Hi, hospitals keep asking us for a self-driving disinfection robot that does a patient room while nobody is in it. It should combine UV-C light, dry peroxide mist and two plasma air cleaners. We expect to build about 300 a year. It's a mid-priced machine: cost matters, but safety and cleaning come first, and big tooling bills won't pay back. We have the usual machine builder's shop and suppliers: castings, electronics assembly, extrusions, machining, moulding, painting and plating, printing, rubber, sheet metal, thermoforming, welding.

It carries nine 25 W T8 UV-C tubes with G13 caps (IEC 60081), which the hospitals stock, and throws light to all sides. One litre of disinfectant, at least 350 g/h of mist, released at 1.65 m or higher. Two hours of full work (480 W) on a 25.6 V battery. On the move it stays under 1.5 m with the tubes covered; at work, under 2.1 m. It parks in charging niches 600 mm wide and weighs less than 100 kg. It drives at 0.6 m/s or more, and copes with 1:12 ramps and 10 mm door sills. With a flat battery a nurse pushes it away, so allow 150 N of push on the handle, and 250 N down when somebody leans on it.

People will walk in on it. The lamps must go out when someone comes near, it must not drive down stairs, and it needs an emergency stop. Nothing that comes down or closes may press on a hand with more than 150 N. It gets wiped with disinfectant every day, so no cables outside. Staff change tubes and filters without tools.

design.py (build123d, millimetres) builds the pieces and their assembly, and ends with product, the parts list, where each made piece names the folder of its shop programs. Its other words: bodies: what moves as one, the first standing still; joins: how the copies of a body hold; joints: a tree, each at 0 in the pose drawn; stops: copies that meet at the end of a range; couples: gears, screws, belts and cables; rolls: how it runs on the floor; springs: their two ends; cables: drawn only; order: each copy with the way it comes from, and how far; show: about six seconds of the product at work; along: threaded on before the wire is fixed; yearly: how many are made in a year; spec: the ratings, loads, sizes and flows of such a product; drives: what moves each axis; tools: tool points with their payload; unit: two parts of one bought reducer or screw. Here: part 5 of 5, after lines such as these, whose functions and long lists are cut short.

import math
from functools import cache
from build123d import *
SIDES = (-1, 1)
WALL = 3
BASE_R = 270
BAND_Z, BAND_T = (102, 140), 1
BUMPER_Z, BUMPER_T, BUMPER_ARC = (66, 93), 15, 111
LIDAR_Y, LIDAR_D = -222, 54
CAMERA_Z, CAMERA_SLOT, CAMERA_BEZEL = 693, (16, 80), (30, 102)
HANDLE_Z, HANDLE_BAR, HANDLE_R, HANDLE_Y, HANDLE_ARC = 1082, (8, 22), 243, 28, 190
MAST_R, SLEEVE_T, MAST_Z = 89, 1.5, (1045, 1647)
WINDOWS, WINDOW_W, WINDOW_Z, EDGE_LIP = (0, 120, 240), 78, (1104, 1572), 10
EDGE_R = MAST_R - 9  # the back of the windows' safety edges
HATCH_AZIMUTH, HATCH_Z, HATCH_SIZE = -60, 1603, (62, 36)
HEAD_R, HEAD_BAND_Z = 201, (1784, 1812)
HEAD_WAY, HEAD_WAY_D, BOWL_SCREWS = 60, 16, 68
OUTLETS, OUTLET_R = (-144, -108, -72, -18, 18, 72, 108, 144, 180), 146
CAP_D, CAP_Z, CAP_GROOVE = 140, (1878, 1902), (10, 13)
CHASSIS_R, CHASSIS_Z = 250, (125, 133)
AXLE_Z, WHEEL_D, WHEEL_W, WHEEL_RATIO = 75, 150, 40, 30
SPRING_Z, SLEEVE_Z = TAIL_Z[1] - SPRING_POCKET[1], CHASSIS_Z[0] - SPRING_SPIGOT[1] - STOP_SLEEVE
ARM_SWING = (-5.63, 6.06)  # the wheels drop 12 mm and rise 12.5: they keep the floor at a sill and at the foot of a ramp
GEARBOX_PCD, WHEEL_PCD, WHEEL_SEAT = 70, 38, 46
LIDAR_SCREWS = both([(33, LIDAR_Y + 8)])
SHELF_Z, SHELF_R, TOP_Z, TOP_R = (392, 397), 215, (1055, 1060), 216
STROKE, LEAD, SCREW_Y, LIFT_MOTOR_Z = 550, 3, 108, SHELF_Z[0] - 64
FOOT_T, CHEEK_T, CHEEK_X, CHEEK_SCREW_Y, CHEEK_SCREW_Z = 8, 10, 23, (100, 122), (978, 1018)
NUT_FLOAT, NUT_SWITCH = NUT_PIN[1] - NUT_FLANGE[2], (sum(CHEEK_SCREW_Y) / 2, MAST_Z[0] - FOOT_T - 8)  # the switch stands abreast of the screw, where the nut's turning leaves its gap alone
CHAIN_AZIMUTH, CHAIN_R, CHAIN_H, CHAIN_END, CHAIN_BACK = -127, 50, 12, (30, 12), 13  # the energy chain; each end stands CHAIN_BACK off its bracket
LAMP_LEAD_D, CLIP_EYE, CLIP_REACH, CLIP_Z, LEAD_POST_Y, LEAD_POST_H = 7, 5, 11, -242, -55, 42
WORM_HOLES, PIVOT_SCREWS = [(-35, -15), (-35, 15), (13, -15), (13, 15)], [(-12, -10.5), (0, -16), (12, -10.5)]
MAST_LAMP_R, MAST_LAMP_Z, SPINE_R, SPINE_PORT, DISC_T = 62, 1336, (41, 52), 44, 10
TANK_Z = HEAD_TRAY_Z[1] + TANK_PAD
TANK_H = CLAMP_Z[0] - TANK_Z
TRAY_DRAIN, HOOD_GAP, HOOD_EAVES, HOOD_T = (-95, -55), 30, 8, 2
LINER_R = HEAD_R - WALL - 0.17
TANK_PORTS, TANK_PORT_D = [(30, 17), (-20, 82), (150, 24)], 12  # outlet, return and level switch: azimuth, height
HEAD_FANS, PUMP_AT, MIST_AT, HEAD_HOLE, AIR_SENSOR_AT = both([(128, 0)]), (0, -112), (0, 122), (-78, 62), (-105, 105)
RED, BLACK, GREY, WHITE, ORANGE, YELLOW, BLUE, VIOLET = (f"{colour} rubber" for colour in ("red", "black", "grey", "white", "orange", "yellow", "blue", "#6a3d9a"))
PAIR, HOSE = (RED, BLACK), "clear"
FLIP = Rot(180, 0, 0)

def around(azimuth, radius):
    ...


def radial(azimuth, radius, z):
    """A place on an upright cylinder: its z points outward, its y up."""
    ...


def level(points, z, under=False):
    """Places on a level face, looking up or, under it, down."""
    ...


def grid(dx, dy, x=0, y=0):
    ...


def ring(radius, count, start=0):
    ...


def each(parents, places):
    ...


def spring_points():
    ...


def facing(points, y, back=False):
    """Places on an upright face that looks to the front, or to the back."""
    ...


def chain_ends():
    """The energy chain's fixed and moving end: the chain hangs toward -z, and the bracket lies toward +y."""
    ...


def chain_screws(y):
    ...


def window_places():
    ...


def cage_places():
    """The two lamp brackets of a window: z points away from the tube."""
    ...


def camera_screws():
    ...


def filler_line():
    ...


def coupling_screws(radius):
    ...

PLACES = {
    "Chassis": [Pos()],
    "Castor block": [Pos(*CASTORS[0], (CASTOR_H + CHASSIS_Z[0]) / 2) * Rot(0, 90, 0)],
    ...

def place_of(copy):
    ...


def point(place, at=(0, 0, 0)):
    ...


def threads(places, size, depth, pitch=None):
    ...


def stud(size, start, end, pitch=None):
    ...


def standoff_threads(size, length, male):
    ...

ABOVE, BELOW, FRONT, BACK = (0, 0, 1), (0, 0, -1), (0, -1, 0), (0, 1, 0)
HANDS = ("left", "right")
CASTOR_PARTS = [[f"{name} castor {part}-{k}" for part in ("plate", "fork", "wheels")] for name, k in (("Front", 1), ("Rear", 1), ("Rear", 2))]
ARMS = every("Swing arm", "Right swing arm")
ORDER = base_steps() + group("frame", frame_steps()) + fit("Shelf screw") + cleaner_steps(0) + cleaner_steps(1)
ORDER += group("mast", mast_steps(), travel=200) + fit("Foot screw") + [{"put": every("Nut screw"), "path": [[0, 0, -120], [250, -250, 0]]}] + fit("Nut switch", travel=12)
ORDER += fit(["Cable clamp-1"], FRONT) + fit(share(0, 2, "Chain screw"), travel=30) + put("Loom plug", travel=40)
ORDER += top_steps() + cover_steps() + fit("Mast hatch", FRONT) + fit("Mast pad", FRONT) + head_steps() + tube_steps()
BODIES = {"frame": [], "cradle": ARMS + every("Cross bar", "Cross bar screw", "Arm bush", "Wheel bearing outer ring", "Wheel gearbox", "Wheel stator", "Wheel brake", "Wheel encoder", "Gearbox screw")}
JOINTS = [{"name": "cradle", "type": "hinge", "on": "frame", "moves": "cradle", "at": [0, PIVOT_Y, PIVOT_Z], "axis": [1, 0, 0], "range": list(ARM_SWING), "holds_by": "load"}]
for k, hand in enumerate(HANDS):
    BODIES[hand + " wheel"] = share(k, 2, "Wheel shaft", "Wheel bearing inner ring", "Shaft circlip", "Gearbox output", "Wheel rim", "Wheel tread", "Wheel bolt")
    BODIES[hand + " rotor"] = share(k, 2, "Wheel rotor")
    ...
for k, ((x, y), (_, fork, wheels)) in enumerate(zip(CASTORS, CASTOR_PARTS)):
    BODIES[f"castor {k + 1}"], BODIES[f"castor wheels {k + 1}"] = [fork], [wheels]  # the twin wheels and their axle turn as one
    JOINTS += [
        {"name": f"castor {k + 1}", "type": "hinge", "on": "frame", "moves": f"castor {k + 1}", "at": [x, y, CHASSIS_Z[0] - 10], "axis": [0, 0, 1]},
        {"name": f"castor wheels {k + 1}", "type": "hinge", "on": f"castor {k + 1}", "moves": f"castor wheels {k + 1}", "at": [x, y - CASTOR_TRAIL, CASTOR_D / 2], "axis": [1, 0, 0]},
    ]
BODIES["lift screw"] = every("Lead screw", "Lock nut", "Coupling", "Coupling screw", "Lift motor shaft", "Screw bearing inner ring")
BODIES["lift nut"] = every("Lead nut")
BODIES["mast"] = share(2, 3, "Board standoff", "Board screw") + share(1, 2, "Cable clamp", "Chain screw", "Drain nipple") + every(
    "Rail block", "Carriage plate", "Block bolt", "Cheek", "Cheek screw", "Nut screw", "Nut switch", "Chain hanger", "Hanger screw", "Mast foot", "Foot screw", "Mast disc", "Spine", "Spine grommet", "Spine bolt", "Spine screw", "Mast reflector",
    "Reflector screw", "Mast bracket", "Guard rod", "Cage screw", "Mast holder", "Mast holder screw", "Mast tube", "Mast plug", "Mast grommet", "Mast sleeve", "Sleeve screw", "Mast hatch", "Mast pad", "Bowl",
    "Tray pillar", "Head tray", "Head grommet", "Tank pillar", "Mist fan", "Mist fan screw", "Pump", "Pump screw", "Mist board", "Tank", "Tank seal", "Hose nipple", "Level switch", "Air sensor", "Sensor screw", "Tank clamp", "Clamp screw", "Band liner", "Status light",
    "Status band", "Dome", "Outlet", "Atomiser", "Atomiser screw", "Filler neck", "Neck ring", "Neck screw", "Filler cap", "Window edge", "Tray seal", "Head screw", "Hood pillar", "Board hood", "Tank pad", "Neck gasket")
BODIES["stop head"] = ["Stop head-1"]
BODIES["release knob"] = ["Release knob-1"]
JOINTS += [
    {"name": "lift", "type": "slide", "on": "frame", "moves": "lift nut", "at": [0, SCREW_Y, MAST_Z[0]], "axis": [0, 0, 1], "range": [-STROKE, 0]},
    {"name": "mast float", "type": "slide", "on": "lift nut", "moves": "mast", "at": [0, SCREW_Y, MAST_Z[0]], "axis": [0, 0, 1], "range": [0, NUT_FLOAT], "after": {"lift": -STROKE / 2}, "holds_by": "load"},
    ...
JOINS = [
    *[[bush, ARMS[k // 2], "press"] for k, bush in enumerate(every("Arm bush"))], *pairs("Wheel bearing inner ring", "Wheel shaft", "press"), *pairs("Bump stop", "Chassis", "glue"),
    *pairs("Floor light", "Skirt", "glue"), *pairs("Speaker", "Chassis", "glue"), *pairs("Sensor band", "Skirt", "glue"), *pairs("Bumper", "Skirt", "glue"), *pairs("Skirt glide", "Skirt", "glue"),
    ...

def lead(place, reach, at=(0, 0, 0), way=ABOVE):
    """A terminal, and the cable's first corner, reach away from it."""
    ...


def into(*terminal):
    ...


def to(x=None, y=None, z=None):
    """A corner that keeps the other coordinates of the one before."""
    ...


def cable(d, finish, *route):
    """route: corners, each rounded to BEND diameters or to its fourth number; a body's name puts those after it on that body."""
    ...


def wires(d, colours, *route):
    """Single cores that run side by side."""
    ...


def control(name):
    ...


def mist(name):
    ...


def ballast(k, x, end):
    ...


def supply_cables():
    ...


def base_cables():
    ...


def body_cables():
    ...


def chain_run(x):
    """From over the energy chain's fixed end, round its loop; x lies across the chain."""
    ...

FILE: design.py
def mast_cables():
    plug, inlet, loom, (fixed, moving) = place_of("Mast plug-1"), place_of("Loom socket-1"), place_of("Loom plug-1") * Rot(0, 0, CHAIN_AZIMUTH), chain_ends()
    fan_out, ways_out = MAST_Z[0] + 14, each(window_places(), [cage_places()[1] * Pos(0, 0, 39)])

    def edge(azimuth):
        return Pos(*around(azimuth, EDGE_R + 3), WINDOW_Z[1] + 8), 24

    runs = [
        cable(CHAIN_H, "black plastic", point(fixed), *chain_run(0)[1:], point(moving)),
        cable(LAMP_LEAD_D, WHITE, *lead(ballast(1, -8, 1), 45), to(-74, 198), *into(inlet, 51, (0, -4, -12), BELOW)),
        cable(5, BLACK, *lead(control("head"), 18), to(x=-87), to(z=760), *into(inlet, 28, (-5, 3, -12), BELOW)),
        cable(3, YELLOW, *lead(control("window edges"), 32), to(-78, 196), to(z=768), *into(inlet, 20, (4, 3, -12), BELOW)),
        cable(LAMP_LEAD_D, WHITE, *lead(loom, 36, (0.7, 0, 32)), *chain_run(0.7), to(z=fan_out)),
        cable(5, BLACK, *lead(loom, 36, (-5.4, 0, 32)), *chain_run(-5.4), to(z=point(ways_out[2])[2] - 60), point(ways_out[2]), point(ways_out[2], (0, -68, 0)), *into(plug, 12, (-11, 0, 8), (-1, 0, 0))),
        cable(3, YELLOW, *lead(loom, 36, (5.9, 0, 32)), *chain_run(5.9), to(z=point(ways_out[0])[2]), point(ways_out[0], (0, -52, 0)), *into(*edge(-20))),
        cable(3, YELLOW, *lead(loom, 36, (-8.4, 3, 32)), *chain_run(-9.6), to(z=point(ways_out[2])[2] - 3), *[point(ways_out[2], (4, y, -3)) for y in (-28, -52)], *into(*edge(WINDOWS[2] + 20))),
        *[cable(3, YELLOW, "mast", *lead(*edge(a + 20)), *[to(*around(a + turn, EDGE_R)) for turn in (47, 73)], *into(*edge(b - 20))) for a, b in zip(WINDOWS, WINDOWS[1:])],
        cable(3, GREY, *lead(control("nut switch"), 26), to(-90, 190), *chain_run(9.2), to(z=NUT_SWITCH[1]), to(-24, -28), *into(place_of("Nut switch-1"), 14, (0, 0, 24))),
        cable(5, BLACK, "mast", *lead(plug, 80, (-4, 13, 8), BACK), to(*HEAD_HOLE), to(z=1786), *into(mist("supply"), 22)),
        cable(6, HOSE, "mast", *lead(place_of("Drain nipple-2"), 20, (0, 0, 12)), (*around(HATCH_AZIMUTH + 1, HEAD_WAY + 4), 1696), to(z=1638), (*around(HATCH_AZIMUTH, 76), 1619), to(z=1590),
              (*around(HATCH_AZIMUTH, HEAD_WAY + 2), 1540), to(z=MAST_Z[0] - 30)),  # the head's drain ends over the drip pan
    ]
    for window in window_places():
        for cage, r in zip(cage_places(), (3, 2)):
            hole = window * cage * Pos(0, 0, 34)
            runs.append(cable(3, WHITE, "mast", point(window, (0, -r, fan_out)), point(hole, (0, -r, 0)), *into(window * cage, 29, (0, -MAST_LAMP_R, 5))))
    return runs


def head_cables():
    """The dome's lead and its two hoses each go half round the tank, so that the dome lifts 200 mm and lies beside the head."""
    pump, (outlet, back), discs = place_of("Pump-1"), PLACES["Hose nipple"], dict(zip(OUTLETS, PLACES["Atomiser"]))

    def coil(radius, z, *azimuths):
        return [(*around(a, radius), z) for a in azimuths]

    def tail(a, way):
        return discs[a], 11, (way * 2, 0, -21), BELOW

    def barb(a, way, reach=8):
        return discs[a], reach, (way * 9.5, 0, -18), (way, 0, 0)

    wired, piped = sorted(OUTLETS, key=lambda a: a % 360), [OUTLETS[-1], *OUTLETS[:-1]]
    runs = [
        *wires(1.3, PAIR, "mast", *lead(mist("pump"), 24), to(70, 112), to(90, 70), to(90, -80), *into(pump, 15, (13.5, 0, 40), (1, 0, 0))),
        cable(3, GREY, "mast", *lead(mist("air sensor"), 25), *into(place_of("Air sensor-1"), 13, (0, 0, 22))),
        *wires(1.2, (RED, YELLOW, BLACK), "mast", *lead(mist("light"), 20), to(-16, 165), *into(radial(187, LINER_R - 5, sum(HEAD_BAND_Z) / 2), 10, (0, 0, 0), BELOW)),
        cable(2.5, GREY, "mast", *lead(mist("level"), 19), *into(place_of("Level switch-1"), 12, (0, 0, 10))),
        cable(3, WHITE, "mast", *lead(mist("atomisers"), 22), to(26, 78), *coil(88, 1804, 135, 100, 65, 35), *into(*tail(wired[0], -1))),
        *[cable(3, WHITE, "mast", *lead(*tail(a, 1)), *into(*tail(b, -1))) for a, b in zip(wired, wired[1:])],
        cable(4, HOSE, "mast", *lead(outlet, 10, (0, 0, -9.5), BELOW), (*around(TANK_PORTS[0][0], 20), TANK_Z + WALL + 2.2), to(0, 0)),  # the pick-up, which empties the tank
        cable(4, HOSE, "mast", *lead(outlet, 16, (0, 0, 12)), to(50, -112), *into(pump, 16, (17, 0, 18), (1, 0, 0))),
        cable(4, HOSE, "mast", *lead(pump, 26, (-12, 15, 34)), *coil(88, 1816, -40, -75, -110, -145, 180), *coil(106, 1822, 160), *into(*barb(piped[0], -1, 26))),
        *[cable(4, HOSE, "mast", *lead(*barb(a, 1)), *into(*barb(b, -1))) for a, b in zip(piped, piped[1:])],
        cable(4, HOSE, "mast", *lead(*barb(piped[-1], 1, 24)), *coil(90, 1840, 152, 120, 85, 50, 15), *into(back, 24, (0, 0, 12))),
    ]
    for hand, side, fan in zip(HANDS, SIDES, PLACES["Mist fan"]):
        runs += wires(1.3, PAIR, "mast", *lead(mist(hand + " fan"), 19), to(side * 120, 75), *into(fan, 15, (0, 30, 15), BACK))
    return runs


# Rails
#   Battery  25.6 V: 19 A standing at full work, 28 A with both wheels at rated load, 49 A for the 2 s of their peak. Battery, 40 A MIDI fuse (150% for 90 s), 100 A isolator;
#            6 mm2 single cores with ring lugs on studs, those of the power board too. The dock contacts reach the battery's charging socket.
#   Live     25.6 V, 3 A from the isolator to the power board: 12 V 3 A for the computer (which feeds lidar, camera, speaker and the start button's lamp),
#            and, fused 2 A, a converter for 9 to 36 V that makes the logic rail.
#   Logic    24 V regulated, 0.85 A, whether the pack has 20 V or the 29.2 V of a charge's end: the control board's 5 V and 3.3 V, its sensors (fused 0.5 A), both floor lights, the safety relay and the contactor's coil.
#   Work     25.6 V through the 80 A contactor: wheel driver 2 x 15 A peak; on the power board three ballasts (3.4 A each, fused 7 A) and the control board (6.2 A, fused 10 A),
#            where the head and each air cleaner have a 2 A fuse. The watchdog output holds this rail off while the pack charges. On each board, sockets with different jobs differ in series or in poles.
# Stop: the stop button's two NC contacts (yellow 4-core) drop the safety relay and with it the contactor, which cuts wheels, lift, carriers, lamps, plasma and mist; the spring brakes close.
#   Releasing it starts nothing: the relay closes only on a press of the start button (yellow pair), and only if the contactor's mirror contact shows that it had opened.
#   The coil also needs the computer's watchdog output, which is the remote stop too. The two bumpers go to the wheel driver's stop inputs.
# Brake release: the knob in the skirt opens both brakes by Bowden cables, without power; the robot then rolls at about 40 N. Its two NC contacts (yellow 4-core) lie in series with the
#   stop button's, one in each channel: while the knob is off its rest the relay cannot be armed, and the speaker says so.
# Wheel driver: each wheel's phases (orange, 3 x 1.5 mm2), brake and encoder (grey). CAN (violet) runs computer, wheel driver, control board, mist board.
# Control board: a DRV8871 each for the lift motor with its encoder (orange 6-core, limited to 0.95 A) and the two worm motors (orange, limited to 0.35 A); inputs for the work rail, two lift switches,
#   the nut switch, the window edges and four carrier switches; MOSFETs for the air fans, the plasma modules and the three ballasts' enables.
# Base sensors: six sonars, two rangers, two dock eyes and four cliff sensors have an address each on one RS-485 line (grey 4-core: 5 V, return, A, B) behind an SP3485, and speak only when polled:
#   the cliff sensors every 20 ms, the others every 60. The last one each way has its terminator switched in. A sensor that does not answer stops the wheels.
# Window edges: the three switch strips form one four-wire loop, with a yellow pair out and one back. A squeeze or a broken lead blocks the lift's downward input whatever the controller does, and the controller then raises the mast.
# Presence: the contacts of the four radars lie in series and feed the ballasts' enables, so a person or a broken lead puts the lamps out whatever the controller does.
# Lamps: a white 12-core from each ballast, through a carrier's hollow pivot to a keyed plug, or by the loom's plug and the energy chain into the mast; from there a pair to each holder.
#   The carriers' leads are torsion cable for 180 deg/m. Each hangs 600 mm down its carrier's axis between two clips, untwisted when half open: 90 deg each way, 150 deg/m.
# Head: a black 4-core (24 V 1.5 A, CAN) through the loom's plug, the chain, the spine and the mast plug to the mist board, which drives nine atomisers (a white 6-core), pump, two fans and status light,
#   and reads the level switch and the air sensor. The pump sends the liquid round the atomisers and back to the tank in 4 mm hose.
CABLES = supply_cables() + base_cables() + body_cables() + mast_cables() + head_cables()

product = {
    "name": "UV-C and dry mist disinfection robot",
    "yearly": 300,
    "pieces": {
        "Chassis": {"folder": "chassis", "material": "mild steel S235", "finish": "black paint"},
        "Castor block": {"folder": "castor_block", "material": "mild steel S235", "finish": "zinc steel"},
        "Castor beam": {"folder": "castor_beam", "material": "mild steel S235", "finish": "zinc steel"},
        "Front castor plate": {"bought": "wide twin-wheel swivel castor 75 mm, 100 high, 15 mm trail, polyurethane, 90 kg", "material": "steel", "finish": "zinc steel", "grams": 275},
        "Front castor fork": {"bought": "wide twin-wheel swivel castor 75 mm, 100 high, 15 mm trail, polyurethane, 90 kg", "material": "PA6-GF30", "finish": "black plastic", "grams": 215},
        "Front castor wheels": {"bought": "wide twin-wheel swivel castor 75 mm, 100 high, 15 mm trail, polyurethane, 90 kg", "material": "polyurethane", "finish": "dark grey rubber", "grams": 220},
        "Rear castor plate": {"bought": "twin-wheel swivel castor 75 mm, 100 high, 15 mm trail, polyurethane, 90 kg", "material": "steel", "finish": "zinc steel", "grams": 275},
        "Rear castor fork": {"bought": "twin-wheel swivel castor 75 mm, 100 high, 15 mm trail, polyurethane, 90 kg", "material": "PA6-GF30", "finish": "black plastic", "grams": 160},
        "Rear castor wheels": {"bought": "twin-wheel swivel castor 75 mm, 100 high, 15 mm trail, polyurethane, 90 kg", "material": "polyurethane", "finish": "dark grey rubber", "grams": 215},
        "Castor screw": {"bought": "ISO10642 M6x45"},
        "Castor nut": {"bought": "ISO7040 M6"},
        "Pivot lug": {"folder": "pivot_lug", "material": "aluminium 6061-T6", "finish": "aluminium"},
        "Lug screw": {"bought": "ISO4762 M5x20"},
        "Lug washer": {"bought": "ISO7089 M5"},
        "Swing arm": {"folder": "swing_arm", "material": "aluminium 6061-T6", "finish": "aluminium"},
        "Right swing arm": {"folder": "right_swing_arm", "material": "aluminium 6061-T6", "finish": "aluminium"},
        "Cross bar": {"folder": "cross_bar", "material": "mild steel S235", "finish": "zinc steel"},
        "Cross bar screw": {"bought": "ISO4762 M6x20"},
        "Arm bush": {"bought": "flanged plain bush 10 x 12 x 10", "material": "acetal (POM)", "finish": "dark grey plastic", "grams": 1},
        "Pivot pin": {"bought": "grooved clevis pin 10 x 62, hardened and ground", "material": "steel", "finish": "zinc steel", "grams": 41},
        "Pin clip": {"bought": "DIN6799 8"},
        "Wheel bearing inner ring": {"bought": "BEARING 6004"},
        "Wheel bearing outer ring": {"bought": "BEARING 6004"},
        "Wheel shaft": {"folder": "wheel_shaft", "material": "steel C45", "finish": "blackened steel"},
        "Shaft circlip": {"bought": "shaft circlip DIN 471 20 x 1.2", "material": "spring steel", "finish": "blackened steel", "grams": 1.3},
        "Wheel gearbox": {"bought": "brushless servo gearmotor 24 V 100 W, planetary gearbox 30:1, spring brake 0.2 N m with hand release, encoder 1024 lines", "material": "steel", "finish": "steel", "grams": 900, "threads": threads(level(ring(GEARBOX_PCD / 2, 4, 45), 0), 5, 12)},  # its planets and teeth are not drawn
        "Gearbox output": {"bought": "brushless servo gearmotor 24 V 100 W, planetary gearbox 30:1, spring brake 0.2 N m with hand release, encoder 1024 lines", "material": "steel", "finish": "steel", "grams": 210},
        "Wheel stator": {"bought": "brushless servo gearmotor 24 V 100 W, planetary gearbox 30:1, spring brake 0.2 N m with hand release, encoder 1024 lines", "material": "steel and copper", "finish": "black paint", "grams": 620},
        "Wheel rotor": {"bought": "brushless servo gearmotor 24 V 100 W, planetary gearbox 30:1, spring brake 0.2 N m with hand release, encoder 1024 lines", "material": "steel", "finish": "steel", "grams": 260},
        "Wheel brake": {"bought": "brushless servo gearmotor 24 V 100 W, planetary gearbox 30:1, spring brake 0.2 N m with hand release, encoder 1024 lines", "material": "steel", "finish": "zinc steel", "grams": 240},
        "Wheel encoder": {"bought": "brushless servo gearmotor 24 V 100 W, planetary gearbox 30:1, spring brake 0.2 N m with hand release, encoder 1024 lines", "material": "PC", "finish": "black plastic", "grams": 30},
        "Gearbox screw": {"bought": "ISO4762 M5x45"},
        "Wheel rim": {"bought": "drive wheel 150 x 40, polyurethane on aluminium, 4 holes on 38", "material": "aluminium", "finish": "aluminium", "grams": 400},
        "Wheel tread": {"bought": "drive wheel 150 x 40, polyurethane on aluminium, 4 holes on 38", "material": "polyurethane", "finish": "dark grey rubber", "grams": 245},
        "Wheel bolt": {"bought": "ISO4762 M5x16"},
        "Arm spring": {"folder": "arm_spring", "material": "spring steel", "finish": "blackened steel"},  # drawn as the tube that its coils fill
        "Spring spigot": {"bought": "spacer 6.2 x 22 x 10", "material": "steel", "finish": "zinc steel", "grams": 27},
        "Bump stop": {"bought": "FOOT 10x2"},
        "Stop sleeve": {"bought": "spacer sleeve 6.2 x 10 x 80", "material": "steel", "finish": "zinc steel", "grams": 30},
        "Stop washer": {"bought": "mudguard washer 6.4 x 30 x 2", "material": "steel", "finish": "zinc steel", "grams": 10.6},
        "Stop bolt": {"bought": "ISO4762 M6x100"},
        "Floor light": {"bought": "side-emitting LED strip 24 V 4 W, green, self-adhesive", "material": "silicone", "finish": "#35d07f plastic", "grams": 30},
        "Speaker": {"bought": "speaker 50 mm 4 ohm 5 W", "material": "steel", "finish": "black plastic", "grams": 70},
        "Cliff sensor": {"bought": "infrared time-of-flight cliff sensor 5 V, 10 deg, 1 m, addressable RS-485", "material": "ABS", "finish": "black plastic", "grams": 5},
        "Cliff sensor screw": {"bought": "ISO4762 M3x8"},
        "Cliff bracket": {"folder": "cliff_bracket", "material": "mild steel S235", "finish": "zinc steel"},
        "Cliff bracket screw": {"bought": "ISO4762 M4x8"},
        "Base post": {"folder": "base_post", "material": "aluminium 6061-T6", "finish": "aluminium"},
        "Base post screw": {"bought": "ISO4762 M5x16"},
        "Cover bracket": {"folder": "cover_bracket", "material": "mild steel S235", "finish": "zinc steel"},
        "Bracket screw": {"bought": "ISO4762 M5x8"},
        "Battery": {"bought": "lithium iron phosphate battery 25.6 V 40 Ah with 60 A protection board, thermistor and a fused, diode-blocked charging input", "material": "ABS", "finish": "#2457a6 plastic", "grams": 9600},
        "Battery keeper": {"folder": "battery_keeper", "material": "mild steel S235", "finish": "zinc steel"},
        "Keeper screw": {"bought": "ISO4762 M5x8"},
        "Floor plate": {"folder": "floor_plate", "material": "mild steel S235", "finish": "black paint"},
        "Floor screw": {"bought": "ISO10642 M5x16"},
        "Floor post": {"folder": "floor_post", "material": "aluminium 6061-T6", "finish": "aluminium"},
        "Floor post screw": {"bought": "ISO4762 M5x16"},
        "Lidar": {"bought": "2D lidar 270 deg 10 m, 12 V 4 W, Ethernet", "material": "PC", "finish": "black plastic", "grams": 160, "threads": threads(level([(x, y - LIDAR_Y) for x, y in LIDAR_SCREWS], 0), 3, 8)},
        "Lidar screw": {"bought": "ISO10642 M3x10"},
        "Wheel driver": {"bought": "two-channel brushless servo driver 24 V (18 to 36 V) 2 x 15 A, CAN, brake outputs", "material": "aluminium", "finish": "black anodised aluminium", "grams": 380},
        "Contactor": {"bought": "sealed DC contactor 80 A with mirror contact and terminal boots, coil 24 V 2 W", "material": "PBT", "finish": "black plastic", "grams": 210},
        "Fuse holder": {"bought": "covered fuse holder with 40 A MIDI fuse", "material": "PA6", "finish": "#c8481e plastic", "grams": 40},
        "Safety relay": {"bought": "safety relay 24 V 2 W, two channels, monitored manual reset, contactor feedback", "material": "PA6", "finish": "yellow plastic", "grams": 170},
        "Unit screw": {"bought": "ISO4762 M4x6"},
        "Power board": {"folder": "power_board", "material": "FR4", "finish": "green"},
        "Board standoff": {"bought": "male-female hexagon standoff M3 x 8 + 6", "material": "brass", "finish": "nickel", "grams": 2.4, "threads": standoff_threads(3, 8, 6)},
        "Board screw": {"bought": "ISO4762 M3x6", "finish": "stainless steel"},
        "Skirt": {"folder": "skirt", "material": "ABS", "finish": "white paint"},
        "Skirt screw": {"bought": "ISO10642 M3x8"},
        "Sensor band": {"folder": "sensor_band", "material": "PC", "finish": "black plastic"},  # a black that passes infrared
        "Sonar": {"bought": "ultrasonic ranger 40 kHz 5 V, sealed, 16 mm, addressable RS-485", "material": "aluminium", "finish": "black plastic", "grams": 6},
        "Ranger": {"bought": "infrared time-of-flight ranger 5 V, 60 deg, 2 m, 16 mm, addressable RS-485", "material": "ABS", "finish": "black plastic", "grams": 3},
        "Dock eye": {"bought": "infrared dock beacon receiver 5 V, 16 mm, addressable RS-485", "material": "ABS", "finish": "black plastic", "grams": 3},
        "Bumper": {"bought": "safety edge 27 x 15, switch strip in rubber, 1.5 mm to switch and 6 mm of overtravel, self-adhesive", "material": "rubber EPDM", "finish": "black rubber", "grams": 190},
        "Skirt glide": {"bought": "edge glide 12 mm for a 3 mm panel", "material": "ABS", "finish": "white plastic", "grams": 0.5},
        "Hatch lug": {"folder": "hatch_lug", "material": "PA12", "finish": "light grey plastic"},
        "Battery hatch": {"folder": "battery_hatch", "material": "ABS", "finish": "white paint"},
        "Hatch band": {"folder": "hatch_band", "material": "PC", "finish": "black plastic"},
        "Hatch screw": {"bought": "TAPPING 2.9x9.5", "finish": "stainless steel"},
        "Dock contact": {"bought": "charging contact 15 A, M14 x 1", "material": "brass", "finish": "nickel", "grams": 22, "threads": [stud(14, -1, -14, 1)]},
        "Dock nut": {"bought": "panel nut M14 x 1", "material": "brass", "finish": "nickel", "grams": 3, "threads": threads([Pos(0, 0, 3)], 14, 3, 1)},
        "Main switch": {"bought": "rotary battery isolator switch M20 x 1, 32 V 100 A", "material": "PA6", "finish": "black plastic", "grams": 75, "threads": [stud(20, 5, -WALL, 1)]},
        "Release body": {"bought": "quarter-turn brake release control M20 x 1 with detent, two Bowden cables and two positively opened NC contacts 24 V 1 A", "material": "zinc alloy", "finish": "zinc alloy", "grams": 42, "threads": [stud(20, -1, -9, 1)]},
        "Release knob": {"bought": "quarter-turn brake release control M20 x 1 with detent, two Bowden cables and two positively opened NC contacts 24 V 1 A", "material": "PA6-GF30", "finish": "grey plastic", "grams": 8},
        "Switch nut": {"bought": "panel nut M20 x 1", "material": "PA6", "finish": "black plastic", "grams": 1, "threads": threads([Pos(0, 0, 3)], 20, 3, 1)},
        "Shoulder": {"folder": "shoulder", "material": "ABS", "finish": "white paint"},
        "Shoulder screw": {"bought": "ISO7380 M4x8", "finish": "stainless steel"},
        "Slot post": {"bought": "male-female hexagon standoff M4 x 30 + 8", "material": "brass", "finish": "nickel", "grams": 9.4, "threads": standoff_threads(4, 30, 8)},
        "Slot wall": {"folder": "slot_wall", "material": "aluminium 5052-H32", "finish": "black paint"},
        "Slot roof": {"folder": "slot_roof", "material": "aluminium 5052-H32", "finish": "black paint"},
        "Roof screw": {"bought": "ISO7380 M4x8", "finish": "stainless steel"},
        "Shelf": {"folder": "shelf", "material": "aluminium 5052-H32", "finish": "aluminium"},
        "Shelf screw": {"bought": "ISO4762 M5x16"},
        "Frame post": {"folder": "frame_post", "material": "aluminium 6061-T6", "finish": "aluminium"},
        "Column": {"folder": "column", "material": "aluminium 6061-T6", "finish": "aluminium"},
        "Column dowel": {"bought": "ISO2338 4x12"},
        "Lower frame screw": {"bought": "ISO4762 M5x16"},
        "Top plate": {"folder": "top_plate", "material": "aluminium 5052-H32", "finish": "aluminium"},
        "Top grommet": {"bought": "rubber grommet for a 28 mm hole in 5 mm", "material": "rubber EPDM", "finish": "black rubber", "grams": 2},
        "Presence sensor": {"bought": "radar presence sensor 24 GHz, 140 deg, 8 m, 24 V 0.5 W, contact closed while no one is near", "material": "ABS", "finish": "grey plastic", "grams": 14},
        "Presence screw": {"bought": "ISO4762 M3x6", "finish": "stainless steel"},
        "Upper frame screw": {"bought": "ISO4762 M5x16"},
        "Rail": {"bought": "profile rail and carriages miniature 15, standard, 652 long, 4.61 kN", "material": "stainless steel", "finish": "ground steel", "grams": 690},
        "Rail block": {"bought": "profile rail and carriages miniature 15, standard, 652 long, 4.61 kN", "material": "stainless steel", "finish": "ground steel", "grams": 59, "threads": threads(facing(grid(25, 20), -16), 3, 4.5)},
        "Rail screw": {"bought": "ISO4762 M3x12"},
        "Carriage plate": {"folder": "carriage_plate", "material": "aluminium 6061-T6", "finish": "aluminium"},
        "Block bolt": {"bought": "ISO4762 M3x12"},
        "Cheek": {"folder": "cheek", "material": "aluminium 6061-T6", "finish": "aluminium"},
        "Cheek screw": {"bought": "ISO4762 M5x16"},
        "Lift buffer": {"bought": "FOOT 12x10"},
        "Screw block": {"folder": "screw_block", "material": "aluminium 6061-T6", "finish": "aluminium"},
        "Screw bearing inner ring": {"bought": "BEARING 608"},
        "Screw bearing outer ring": {"bought": "BEARING 608"},
        "Block screw": {"bought": "ISO4762 M4x22"},
        "Lead screw": {"bought": "lead screw Tr12 x 3 with bronze flange nut, ends machined", "material": "stainless steel 304", "finish": "stainless steel", "grams": 520, "threads": [stud(8, SHELF_Z[0] - 14, SHELF_Z[0] - 22, 1)]},  # its thread is drawn plain
        "Lead nut": {"bought": "lead screw Tr12 x 3 with bronze flange nut, ends machined", "material": "bronze", "finish": "bronze", "grams": 165},
        "Nut screw": {"bought": "shoulder screw ISO 7379 6 x 35, M5", "material": "stainless steel", "finish": "stainless steel", "grams": 12, "threads": [stud(5, 0, -9.5)]},
        "Nut switch": {"bought": "inductive proximity switch M8 x 1, 24 V, 2 mm on all metals", "material": "brass", "finish": "nickel", "grams": 14, "threads": [stud(8, 0, -CHEEK_T, 1)]},
        "Lock nut": {"bought": "round lock nut M8 x 1", "material": "steel", "finish": "blackened steel", "grams": 4, "threads": threads([Pos(0, 0, 6.5)], 8, 6.5, 1)},
        "Coupling": {"bought": "jaw coupling 8 x 6, 25 x 30, 3 N m", "material": "aluminium", "finish": "aluminium", "grams": 32, "threads": threads(coupling_screws(12.5), 4, 8.5)},
        "Coupling screw": {"bought": "ISO4026 M4x8"},
        "Lift motor": {"bought": "planetary gear motor 42 mm, 24 V, 420 rpm, 0.8 N m, encoder", "material": "steel", "finish": "grey zinc steel", "grams": 720, "threads": threads(level(ring(17.5, 4, 45), 0), 4, 8)},
        "Lift motor shaft": {"bought": "planetary gear motor 42 mm, 24 V, 420 rpm, 0.8 N m, encoder", "material": "steel C45", "finish": "steel", "grams": 17},
        "Motor plate": {"folder": "motor_plate", "material": "aluminium 5052-H32", "finish": "aluminium"},
        "Motor screw": {"bought": "ISO4762 M4x10"},
        "Motor pillar": {"bought": "hexagon standoff M4 x 60", "material": "brass", "finish": "nickel", "grams": 17.8, "threads": standoff_threads(4, 60, 0)},
        "Pillar screw": {"bought": "ISO4762 M4x12"},
        "Lift switch": {"bought": "inductive proximity switch M8 x 1, 24 V, 2 mm on all metals", "material": "brass", "finish": "nickel", "grams": 14, "threads": [stud(8, 0, -25, 1)]},
        "Ballast": {"bought": "electronic ballast 24 V (20 to 30 V) for three 25 W UV-C tubes, with enable input and push-in terminals", "material": "aluminium", "finish": "white paint", "grams": 330},
        "Ballast screw": {"bought": "ISO4762 M4x8"},
        "Loop bracket": {"folder": "loop_bracket", "material": "aluminium 5052-H32", "finish": "aluminium"},
        "Loop screw": {"bought": "ISO4762 M4x10"},
        "Cable clamp": {"bought": "snap-open energy chain 10 x 25, R50, 465 long: end bracket with strain relief", "material": "PA6-GF30", "finish": "black plastic", "grams": 40, "threads": threads(chain_screws(CHAIN_BACK), 3, 8)},  # each with half of the links, which are drawn among the cables
        "Chain screw": {"bought": "ISO7380 M3x8", "finish": "stainless steel"},
        "Chain hanger": {"folder": "chain_hanger", "material": "aluminium 5052-H32", "finish": "aluminium"},
        "Hanger screw": {"bought": "ISO4762 M4x8"},
        "Drip pan": {"folder": "drip_pan", "material": "ASA", "finish": "light grey plastic"},
        "Drain nipple": {"bought": "hose nipple M6 for 4 x 6 mm hose", "material": "PP", "finish": "white plastic", "grams": 1, "threads": [stud(6, 0, -WALL)]},
        "Control board": {"folder": "control_board", "material": "FR4", "finish": "green"},
        "Front tray": {"folder": "front_tray", "material": "aluminium 5052-H32", "finish": "aluminium"},
        "Tray screw": {"bought": "ISO4762 M4x10"},
        "Computer": {"bought": "fanless industrial computer 12 V 25 W with Wi-Fi, CAN and inertial unit", "material": "aluminium", "finish": "black anodised aluminium", "grams": 950, "threads": threads(level(grid(100, 100), 0, True), 4, 8)},
        "Computer screw": {"bought": "ISO4762 M4x8"},
        "Camera standoff": {"bought": "male-female hexagon standoff M3 x 25 + 6", "material": "brass", "finish": "nickel", "grams": 5.2, "threads": standoff_threads(3, 25, 6)},
        "Depth camera": {"bought": "stereo depth camera 90 x 25 x 25, USB 5 V 2 W", "material": "aluminium", "finish": "dark grey paint", "grams": 72, "threads": threads(level([(x, z - CAMERA_Z) for x, z in camera_screws()], 0, True), 3, 7)},
        "Camera screw": {"bought": "ISO4762 M3x8"},
        "Shell standoff": {"bought": "hexagon standoff M4 x 40", "material": "brass", "finish": "nickel", "grams": 12.2, "threads": standoff_threads(4, 40, 0)},
        "Standoff screw": {"bought": "ISO4762 M4x10"},
        "Duct": {"folder": "duct", "material": "galvanised steel DX51D", "finish": "zinc steel"},
        "Duct screw": {"bought": "ISO4762 M4x6"},
        "Duct seal": {"bought": "lip sealing strip 8 x 10 x 0.6, 50 Shore A, self-adhesive", "material": "silicone", "finish": "grey rubber", "grams": 9},
        "Plasma module": {"bought": "bipolar plasma air cleaning module 24 V 15 W with electrostatic mesh and photocatalyst", "material": "PC V0", "finish": "light grey plastic", "grams": 650, "threads": threads(level(grid(80, 140), 0, True), 4, 8)},
        "Air baffle": {"folder": "air_baffle", "material": "ABS", "finish": "light grey plastic"},
        "Drawer seal": {"bought": "foam sealing strip 7 x 16 with a slip film, self-adhesive", "material": "foam", "finish": "dark grey felt", "grams": 3},
        "Plasma screw": {"bought": "ISO4762 M4x8"},
        "Air fan": {"bought": "high-pressure fan 80 x 38 with wire guard, 24 V 18 W, 190 m3/h, 400 Pa", "material": "PBT", "finish": "black plastic", "grams": 210},  # frame and impeller as one solid
        "Air fan screw": {"bought": "ISO4762 M4x45"},
        "Drawer seat": {"folder": "drawer_seat", "material": "ABS", "finish": "light grey plastic"},
        "Filter drawer": {"folder": "filter_drawer", "material": "ABS", "finish": "white plastic"},
        "Drawer magnet": {"bought": "MAGNET 8x3"},
        "Filter": {"bought": "pleated activated carbon filter 100 x 60 x 44", "material": "paper", "finish": "dark grey felt", "grams": 60},
        "Pivot block": {"folder": "pivot_block", "material": "aluminium 6061-T6", "finish": "aluminium"},
        "Bearing shim": {"bought": "shim ring 20 x 28 x 1, steel, DIN 988", "material": "steel", "finish": "steel", "grams": 2.4},
        "Pivot bearing inner ring": {"bought": "BEARING 6902"},
        "Pivot bearing outer ring": {"bought": "BEARING 6902"},
        "Worm motor": {"bought": "self-locking worm gear motor 24 V 0.4 A, 10 rpm, 3.5 N m, 8 mm D-shaft", "material": "zinc alloy", "finish": "zinc alloy", "grams": 390, "threads": threads(level(WORM_HOLES, 0), 4, 6)},
        "Worm motor shaft": {"bought": "self-locking worm gear motor 24 V 0.4 A, 10 rpm, 3.5 N m, 8 mm D-shaft", "material": "steel", "finish": "steel", "grams": 19},
        "Worm screw": {"bought": "ISO4762 M4x30"},
        "Top block screw": {"bought": "ISO4762 M4x25"},
        "Carrier pivot": {"folder": "carrier_pivot", "material": "stainless steel 303", "finish": "stainless steel"},
        "Hollow pivot": {"folder": "hollow_pivot", "material": "stainless steel 303", "finish": "stainless steel"},
        "Pivot liner": {"bought": "nylon tube 9 x 11, 44 long", "material": "PA6", "finish": "white plastic", "grams": 1.5},
        "End plate": {"folder": "end_plate", "material": "aluminium 6061-T6", "finish": "polished aluminium"},
        "Cable bush": {"bought": "nylon spacer 9 x 12 x 6", "material": "PA6", "finish": "white plastic", "grams": 1},
        "Pivot screw": {"bought": "ISO4762 M4x10"},
        "Tie bar": {"folder": "tie_bar", "material": "aluminium 6061-T6", "finish": "aluminium"},
        "Bar screw": {"bought": "ISO4762 M5x16"},
        "Carrier peg": {"bought": "male-female hexagon standoff M5 x 14 + 6", "material": "brass", "finish": "nickel", "grams": 6.3, "threads": standoff_threads(5, 14, 6)},  # the outer one is the target of the proximity switches, the inner one meets the pins
        "Carrier pin": {"bought": "ISO4762 M5x14", "finish": "stainless steel"},
        "Carrier switch": {"bought": "inductive proximity switch M8 x 1, 24 V, 2 mm on all metals", "material": "brass", "finish": "nickel", "grams": 14, "threads": [stud(8, 0, -10, 1)]},
        "Carrier reflector": {"folder": "carrier_reflector", "material": "aluminium 5052-H32", "finish": "polished aluminium"},
        "Carrier grommet": {"bought": "silicone grommet for a 16 mm hole in 1 mm", "material": "silicone", "finish": "white rubber", "grams": 1},
        "Plug plate": {"folder": "plug_plate", "material": "aluminium 5052-H32", "finish": "aluminium"},
        "Plug plate screw": {"bought": "ISO4762 M3x10", "finish": "stainless steel"},
        "Lamp plug": {"bought": "keyed 12-pole connector pair 600 V 3 A with push-in terminals and screw feet", "material": "PBT", "finish": "light grey plastic", "grams": 18},
        "Lamp plug screw": {"bought": "ISO4762 M3x6", "finish": "stainless steel"},
        "Lead post": {"bought": "male-female hexagon standoff M4 x 42 + 6", "material": "brass", "finish": "nickel", "grams": 12.8, "threads": standoff_threads(4, LEAD_POST_H, 6)},
        "Lead clip": {"bought": "cushioned P-clip for a 7 mm cable, M4", "material": "stainless steel", "finish": "stainless steel", "grams": 3},
        "Lead clip screw": {"bought": "ISO4762 M4x8", "finish": "stainless steel"},
        "Lamp bracket": {"folder": "lamp_bracket", "material": "aluminium 5052-H32", "finish": "polished aluminium"},
        "Lamp bracket screw": {"bought": "ISO7380 M3x10", "finish": "stainless steel"},
        "Door": {"folder": "door", "material": "ABS", "finish": "white paint"},
        "Side holder": {"bought": "G13 push-in lamp holder, screw mount", "material": "PBT", "finish": "light grey plastic", "grams": 8, "threads": threads([Pos(0, 10.5, 0)], 3, 8)},
        "Side holder screw": {"bought": "ISO7380 M3x8", "finish": "stainless steel"},
        "Side tube": {"bought": "UV-C tube T8 25 W 253.7 nm, G13", "material": "glass", "finish": "#dff0ff plastic", "grams": 75},
        "Mast foot": {"folder": "mast_foot", "material": "aluminium 6061-T6", "finish": "aluminium"},
        "Foot screw": {"bought": "ISO4762 M5x16"},
        "Mast disc": {"folder": "mast_disc", "material": "aluminium 6061-T6", "finish": "aluminium"},
        "Spine": {"folder": "spine", "material": "aluminium 6063-T6", "finish": "aluminium"},
        "Spine grommet": {"bought": "silicone grommet for a 16 mm hole in 3 mm", "material": "silicone", "finish": "white rubber", "grams": 1},
        "Spine bolt": {"bought": "ISO4762 M5x30"},
        "Spine screw": {"bought": "ISO10642 M5x20"},
        "Mast reflector": {"folder": "mast_reflector", "material": "aluminium 5052-H32", "finish": "polished aluminium"},
        "Reflector screw": {"bought": "ISO7380 M3x6", "finish": "stainless steel"},
        "Mast bracket": {"folder": "mast_bracket", "material": "stainless steel 304", "finish": "stainless steel"},
        "Guard rod": {"folder": "guard_rod", "material": "stainless steel 304", "finish": "stainless steel"},
        "Cage screw": {"bought": "ISO7380 M3x6", "finish": "stainless steel"},
        "Mast holder": {"bought": "G13 push-in lamp holder, screw mount", "material": "PBT", "finish": "light grey plastic", "grams": 8, "threads": threads([Pos(0, 10.5, 0)], 3, 8)},
        "Mast holder screw": {"bought": "ISO7380 M3x8", "finish": "stainless steel"},
        "Mast tube": {"bought": "UV-C tube T8 25 W 253.7 nm, G13", "material": "glass", "finish": "#dff0ff plastic", "grams": 75},
        "Mast plug": {"bought": "keyed 4-pole connector pair 5 A, self-adhesive base", "material": "PA6", "finish": "black plastic", "grams": 12},
        "Mast grommet": {"bought": "rubber grommet for a 28 mm hole in 10 mm", "material": "rubber EPDM", "finish": "black rubber", "grams": 3},
        "Loom socket": {"bought": "keyed 20-pole panel socket M19, 600 V 3 A", "material": "PA6", "finish": "black plastic", "grams": 11, "threads": [stud(19, -1, -12, 1), stud(18, 3, 13, 1)]},
        "Loom plug": {"bought": "keyed 20-pole cable plug with coupling ring M18 x 1, 600 V 3 A", "material": "PA6", "finish": "black plastic", "grams": 16, "threads": threads([FLIP], 18, 10, 1)},
        "Socket nut": {"bought": "panel nut M19 x 1", "material": "brass", "finish": "nickel", "grams": 4, "threads": threads([Pos(0, 0, 3)], 19, 3, 1)},
        "Mast sleeve": {"folder": "mast_sleeve", "material": "aluminium 5052-H32", "finish": "white paint"},
        "Sleeve screw": {"bought": "ISO7380 M3x8", "finish": "stainless steel"},
        "Mast hatch": {"folder": "mast_hatch", "material": "PA12", "finish": "white plastic"},
        "Mast pad": {"folder": "mast_pad", "material": "PA12", "finish": "light grey plastic"},
        "Window edge": {"bought": "miniature safety edge 9 x 18, four-wire switch strip in silicone, 10 N and 1 mm to switch, self-adhesive", "material": "silicone", "finish": "light grey rubber", "grams": 11},
        "Front shell": {"folder": "front_shell", "material": "ABS", "finish": "white paint"},
        "Rear shell": {"folder": "rear_shell", "material": "ABS", "finish": "white paint"},
        "Front shell screw": {"bought": "ISO7380 M4x10", "finish": "stainless steel"},
        "Rear shell screw": {"bought": "ISO7380 M3x8", "finish": "stainless steel"},
        "Handle riser": {"folder": "handle_riser", "material": "aluminium 6061-T6", "finish": "aluminium"},
        "Handle block": {"folder": "handle_block", "material": "aluminium 6061-T6", "finish": "#a9aaa6 anodised aluminium"},
        "Handle bolt": {"bought": "ISO4762 M5x40"},
        "Handle": {"folder": "handle", "material": "aluminium 6063-T6", "finish": "#a9aaa6 anodised aluminium"},
        "Handle screw": {"bought": "ISO10642 M5x20", "finish": "blackened steel"},
        "Upper panel": {"folder": "upper_panel", "material": "ABS", "finish": "#8e918f paint"},
        "Lower panel": {"folder": "lower_panel", "material": "ABS", "finish": "#8e918f paint"},
        "Upper rib": {"folder": "upper_rib", "material": "PA12", "finish": "dark grey plastic"},
        "Lower rib": {"folder": "lower_rib", "material": "PA12", "finish": "dark grey plastic"},
        "Panel screw": {"bought": "ISO4762 M4x12", "finish": "blackened steel"},
        "Camera bezel": {"folder": "camera_bezel", "material": "PA12", "finish": "#9b9e9c paint"},
        "Camera window": {"folder": "camera_window", "material": "acrylic", "finish": "black plastic"},
        "Button bezel": {"folder": "button_bezel", "material": "acrylic", "finish": "#7fe0a8 plastic"},
        "Start button": {"bought": "lit push button 19 mm, two NO contacts, 12 V, green", "material": "stainless steel", "finish": "stainless steel", "grams": 22, "threads": [stud(19, -1, -24, 1)]},
        "Button nut": {"bought": "panel nut M19 x 1", "material": "brass", "finish": "nickel", "grams": 4, "threads": threads([Pos(0, 0, 3)], 19, 3, 1)},
        "Deck standoff": {"bought": "male-female hexagon standoff M4 x 42 + 6", "material": "brass", "finish": "nickel", "grams": 12.8, "threads": standoff_threads(4, 42, 6)},
        "Wiper": {"folder": "wiper", "material": "felt", "finish": "dark grey felt"},
        "Deck": {"folder": "deck", "material": "ABS", "finish": "white paint"},
        "Deck screw": {"bought": "ISO7380 M4x12", "finish": "stainless steel"},
        "Stop cup": {"folder": "stop_cup", "material": "ABS", "finish": "white plastic"},
        "Stop body": {"bought": "short-body emergency stop switch for a 22 mm hole, mushroom head, two NC contacts 24 V 3 A", "material": "PA6", "finish": "black plastic", "grams": 42, "threads": [stud(22, -0.5, -13, 1.5)]},
        "Stop head": {"bought": "short-body emergency stop switch for a 22 mm hole, mushroom head, two NC contacts 24 V 3 A", "material": "PA6", "finish": "#a5202c plastic", "grams": 14},
        "Stop nut": {"bought": "fixing ring M22 x 1.5", "material": "PA6", "finish": "grey plastic", "grams": 4, "threads": threads([Pos(0, 0, 6)], 22, 6, 1.5)},
        "Bowl": {"folder": "bowl", "material": "ASA", "finish": "white paint"},
        "Tray pillar": {"bought": "male-female hexagon standoff M5 x 100 + 10", "material": "brass", "finish": "nickel", "grams": 39.0, "threads": standoff_threads(5, 100, 10)},
        "Head tray": {"folder": "head_tray", "material": "aluminium 5052-H32", "finish": "aluminium"},
        "Tray seal": {"bought": "edge sealing profile for 4 mm sheet, joined to a ring", "material": "silicone", "finish": "grey rubber", "grams": 60},
        "Head screw": {"bought": "ISO4762 M5x14", "finish": "stainless steel"},
        "Head grommet": {"bought": "rubber grommet for a 20 mm hole in 4 mm", "material": "rubber EPDM", "finish": "black rubber", "grams": 1},
        "Tank pillar": {"bought": "male-female hexagon standoff M5 x 115 + 8", "material": "brass", "finish": "nickel", "grams": 44.7, "threads": standoff_threads(5, 115, 8)},
        "Mist fan": {"bought": "fan 60 x 25, 24 V 4 W, IP68", "material": "PBT", "finish": "black plastic", "grams": 65},  # frame and impeller as one solid
        "Mist fan screw": {"bought": "ISO4762 M4x30", "finish": "stainless steel"},
        "Pump": {"bought": "peristaltic pump 24 V 3 W, 20 ml/min", "material": "PP", "finish": "white plastic", "grams": 95},  # motor and roller head as one solid
        "Pump screw": {"bought": "ISO4762 M3x6", "finish": "stainless steel"},
        "Mist board": {"folder": "mist_board", "material": "FR4", "finish": "green"},
        "Hood pillar": {"bought": "male-female hexagon standoff M3 x 30 + 5", "material": "brass", "finish": "nickel", "grams": 6.2, "threads": standoff_threads(3, HOOD_GAP, 5)},
        "Board hood": {"folder": "board_hood", "material": "PP", "finish": "white plastic"},
        "Tank pad": {"bought": "foam ring 70 x 105 x 6, self-adhesive", "material": "foam", "finish": "dark grey felt", "grams": 4},  # takes up the scatter of the tank's height
        "Tank": {"folder": "tank", "material": "HDPE", "finish": "#e8e8e0 plastic"},
        "Tank seal": {"bought": "FKM tank grommet for an 8 mm stem in a 12 mm hole", "material": "rubber FKM", "finish": "black rubber", "grams": 1},
        "Level switch": {"bought": "optical level switch 5 V, with a barbed 8 mm stem", "material": "PP", "finish": "white plastic", "grams": 3},
        "Air sensor": {"bought": "air sensor module 5 V: hydrogen peroxide, PM2.5, humidity, temperature", "material": "ABS", "finish": "grey plastic", "grams": 45},
        "Sensor screw": {"bought": "ISO4762 M3x6", "finish": "stainless steel"},
        "Hose nipple": {"bought": "hose nipple for 2.5 x 4 mm hose, with a barbed 8 mm stem", "material": "PP", "finish": "white plastic", "grams": 1},
        "Tank clamp": {"folder": "tank_clamp", "material": "aluminium 5052-H32", "finish": "aluminium"},
        "Clamp screw": {"bought": "ISO10642 M5x12", "finish": "stainless steel"},
        "Band liner": {"folder": "band_liner", "material": "PC", "finish": "clear"},
        "Status light": {"bought": "addressable RGB LED strip 24 V 6 W, self-adhesive", "material": "silicone", "finish": "#ff5a66 plastic", "grams": 35},  # red is one of its colours
        "Status band": {"folder": "status_band", "material": "acrylic", "finish": "#b4b4b2 plastic"},
        "Dome": {"folder": "dome", "material": "ASA", "finish": "white paint"},
        "Outlet": {"folder": "outlet", "material": "ASA", "finish": "white plastic"},
        "Atomiser": {"bought": "vibrating mesh atomiser 108 kHz 2 W, 45 g/h, in a 20 mm holder with two ears", "material": "PP", "finish": "dark grey plastic", "grams": 7},
        "Atomiser screw": {"bought": "TAPPING 2.9x9.5", "finish": "stainless steel"},
        "Filler neck": {"folder": "filler_neck", "material": "HDPE", "finish": "white plastic", "threads": [stud(60, 8, filler_line()[-1][1], 2)]},
        "Neck gasket": {"folder": "neck_gasket", "material": "silicone", "finish": "white rubber"},
        "Neck ring": {"bought": "ORING 45x2.5", "material": "rubber FKM"},
        "Neck screw": {"bought": "ISO7380 M4x12", "finish": "stainless steel"},
        "Filler cap": {"folder": "filler_cap", "material": "HDPE", "finish": "white plastic", "threads": threads([Pos(0, 0, 16)], 60, 9, 2)},
    },

    "bodies": BODIES,
    "joins": JOINS,
    "joints": JOINTS,
    "stops": [
        {"joint": "lift", "at": 0, "between": ["Carriage plate-1", "Lift buffer-3"]},
        {"joint": "lift", "at": -STROKE, "between": ["Carriage plate-1", "Lift buffer-1"]},
        {"joint": "mast float", "at": 0, "between": ["Mast foot-1", "Lead nut-1"]},
        {"joint": "mast float", "at": NUT_FLOAT, "between": ["Nut screw-1", "Lead nut-1"]},
        *[{"joint": "cradle", "at": end, "between": [arm, f"{stop}-{k + 1}"]} for k, arm in enumerate(ARMS) for end, stop in zip(ARM_SWING, ("Stop washer", "Bump stop"))],
    ],
    "couples": [
        {"follows": "lift screw", "drive": "lift", "ratio": -360 / LEAD, "between": ["Lead screw-1", "Lead nut-1"], "unit": True},
        *[{"follows": hand + " rotor", "drive": hand + " wheel", "ratio": WHEEL_RATIO, "between": [f"Wheel rotor-{k + 1}", f"Gearbox output-{k + 1}"], "unit": True} for k, hand in enumerate(HANDS)],
    ],
    "springs": [{"copy": f"Arm spring-{k + 1}", "from": ["frame", [x, y, CHASSIS_Z[0]]], "to": ["cradle", [x, y, SPRING_Z]]} for k, (x, y) in enumerate(spring_points())],
    # Wheels: 0.32 N m at 3000 rpm through 30:1, ramped at 0.5 m/s2. The brakes give 2 x 80 N at the floor, 1.8 m/s2 on the filled 88 kg, and hold on 10 degrees.
    # 0.7 m/s only while lidar and rangers see 1 m clear and all cliff sensors see floor. These find an edge 245 mm or more ahead of the front castor; with 50 ms of delay the stop takes 170. Down a ramp the controller keeps to 0.6 m/s, and the stop takes 210.
    # 0.07 m/s near things and in reverse: 1.5 mm to switch the bumper, 2.1 in 30 ms of delay and 2.4 of braking down a 1:12 ramp are within its 7.5 mm of give. The handle stands 10 mm inside the rear bumper.
    # Standing: raised and filled, the centre of mass is 491 high and 13 behind the axle; trailing inward, the castors touch 182 ahead and 183 behind. Against a blocked castor the weight bears
    # 156 N of push on the handle and 136 N of pull. The springs' 313 N leave 112 N m before the rear castors lift and 90 before the front one does; a full brake stop makes 79.
    # The brakes give 2 x 80 N at the floor: they hold on 10 degrees, and neither skid the wheels nor tip the tower.
    # Lift: 420 rpm on a 3 mm lead at 33%. The nut only pushes, so the mast comes down with its weight alone (115 N when filled) and can be raised off a hand by 23 mm;
    # a window's edge blocks the bridge's downward input at 10 N, and the nut switch does once the mast lags by 8 mm. Carriers: 10 rpm, run at 7.5.
    # The motors of lift and carriers could give 550 N and 3.5 N m; their drivers' current limits hold them lower, since hands reach both.
    # When the lift stalls on its way up, the controller lets the mast down by 30 mm.
    "drives": [
        *[{"joint": hand + " wheel", "by": [f"Wheel stator-{k + 1}", f"Wheel rotor-{k + 1}"], "rated": 8.1, "peak": 20, "speed": 535, "brake": True} for k, hand in enumerate(HANDS)],
        {"joint": "lift", "by": ["Lift motor-1", "Lift motor shaft-1"], "rated": 200, "peak": 200, "speed": 21},
        *[{"joint": hand + " carrier", "by": [f"Worm motor-{k + 1}", f"Worm motor shaft-{k + 1}"], "rated": 2.5, "peak": 3, "speed": 45} for k, hand in enumerate(HANDS)],
    ],
    "tools": [{"on": "Tank-1", "at": [0, 0, TANK_Z + TANK_H / 2], "payload_kg": 1.1}],
    "rolls": {"along": [0, -1, 0], "wheels": [*[[hand + " wheel", f"Wheel tread-{k + 1}"] for k, hand in enumerate(HANDS)], *[[f"castor wheels {k + 1}", parts[2]] for k, parts in enumerate(CASTOR_PARTS)]]},
    "cables": CABLES,
    "order": ORDER,
    "show": [
        {"move": {"lift": -STROKE, "left carrier": 180, "right carrier": 180}, "seconds": 1.5},
        {"move": {"roll": -500}, "seconds": 1.2},
        {"move": {"lift": 0, "left carrier": 0, "right carrier": 0}, "seconds": 1.8},
        {"light": True, "seconds": 0.8},
        {"move": {"roll": 0}, "seconds": 1.2},
    ],
    "spec": {
        "grams": 80000,
        "size": [2 * (BASE_R + BAND_T), 2 * (BASE_R + BUMPER_T), CAP_Z[1]],
        "volts": 25.6, "watts": 480, "run_hours": 2,
        "flows": [{"of": "hydrogen peroxide solution", "bar": 0.01, "in": [0, 0, CAP_Z[0] + 10], "out": point(place_of("Hose nipple-1"), (0, 0, 10)), "bore": 2}],  # on to the atomisers it runs in the hoses among the cables
        "loads": [{"on": "Handle-1", "newtons": newtons, "way": list(way), "at": [0, HANDLE_Y + HANDLE_R, HANDLE_Z]} for newtons, way in ((150, FRONT), (250, BELOW))],
    },
}
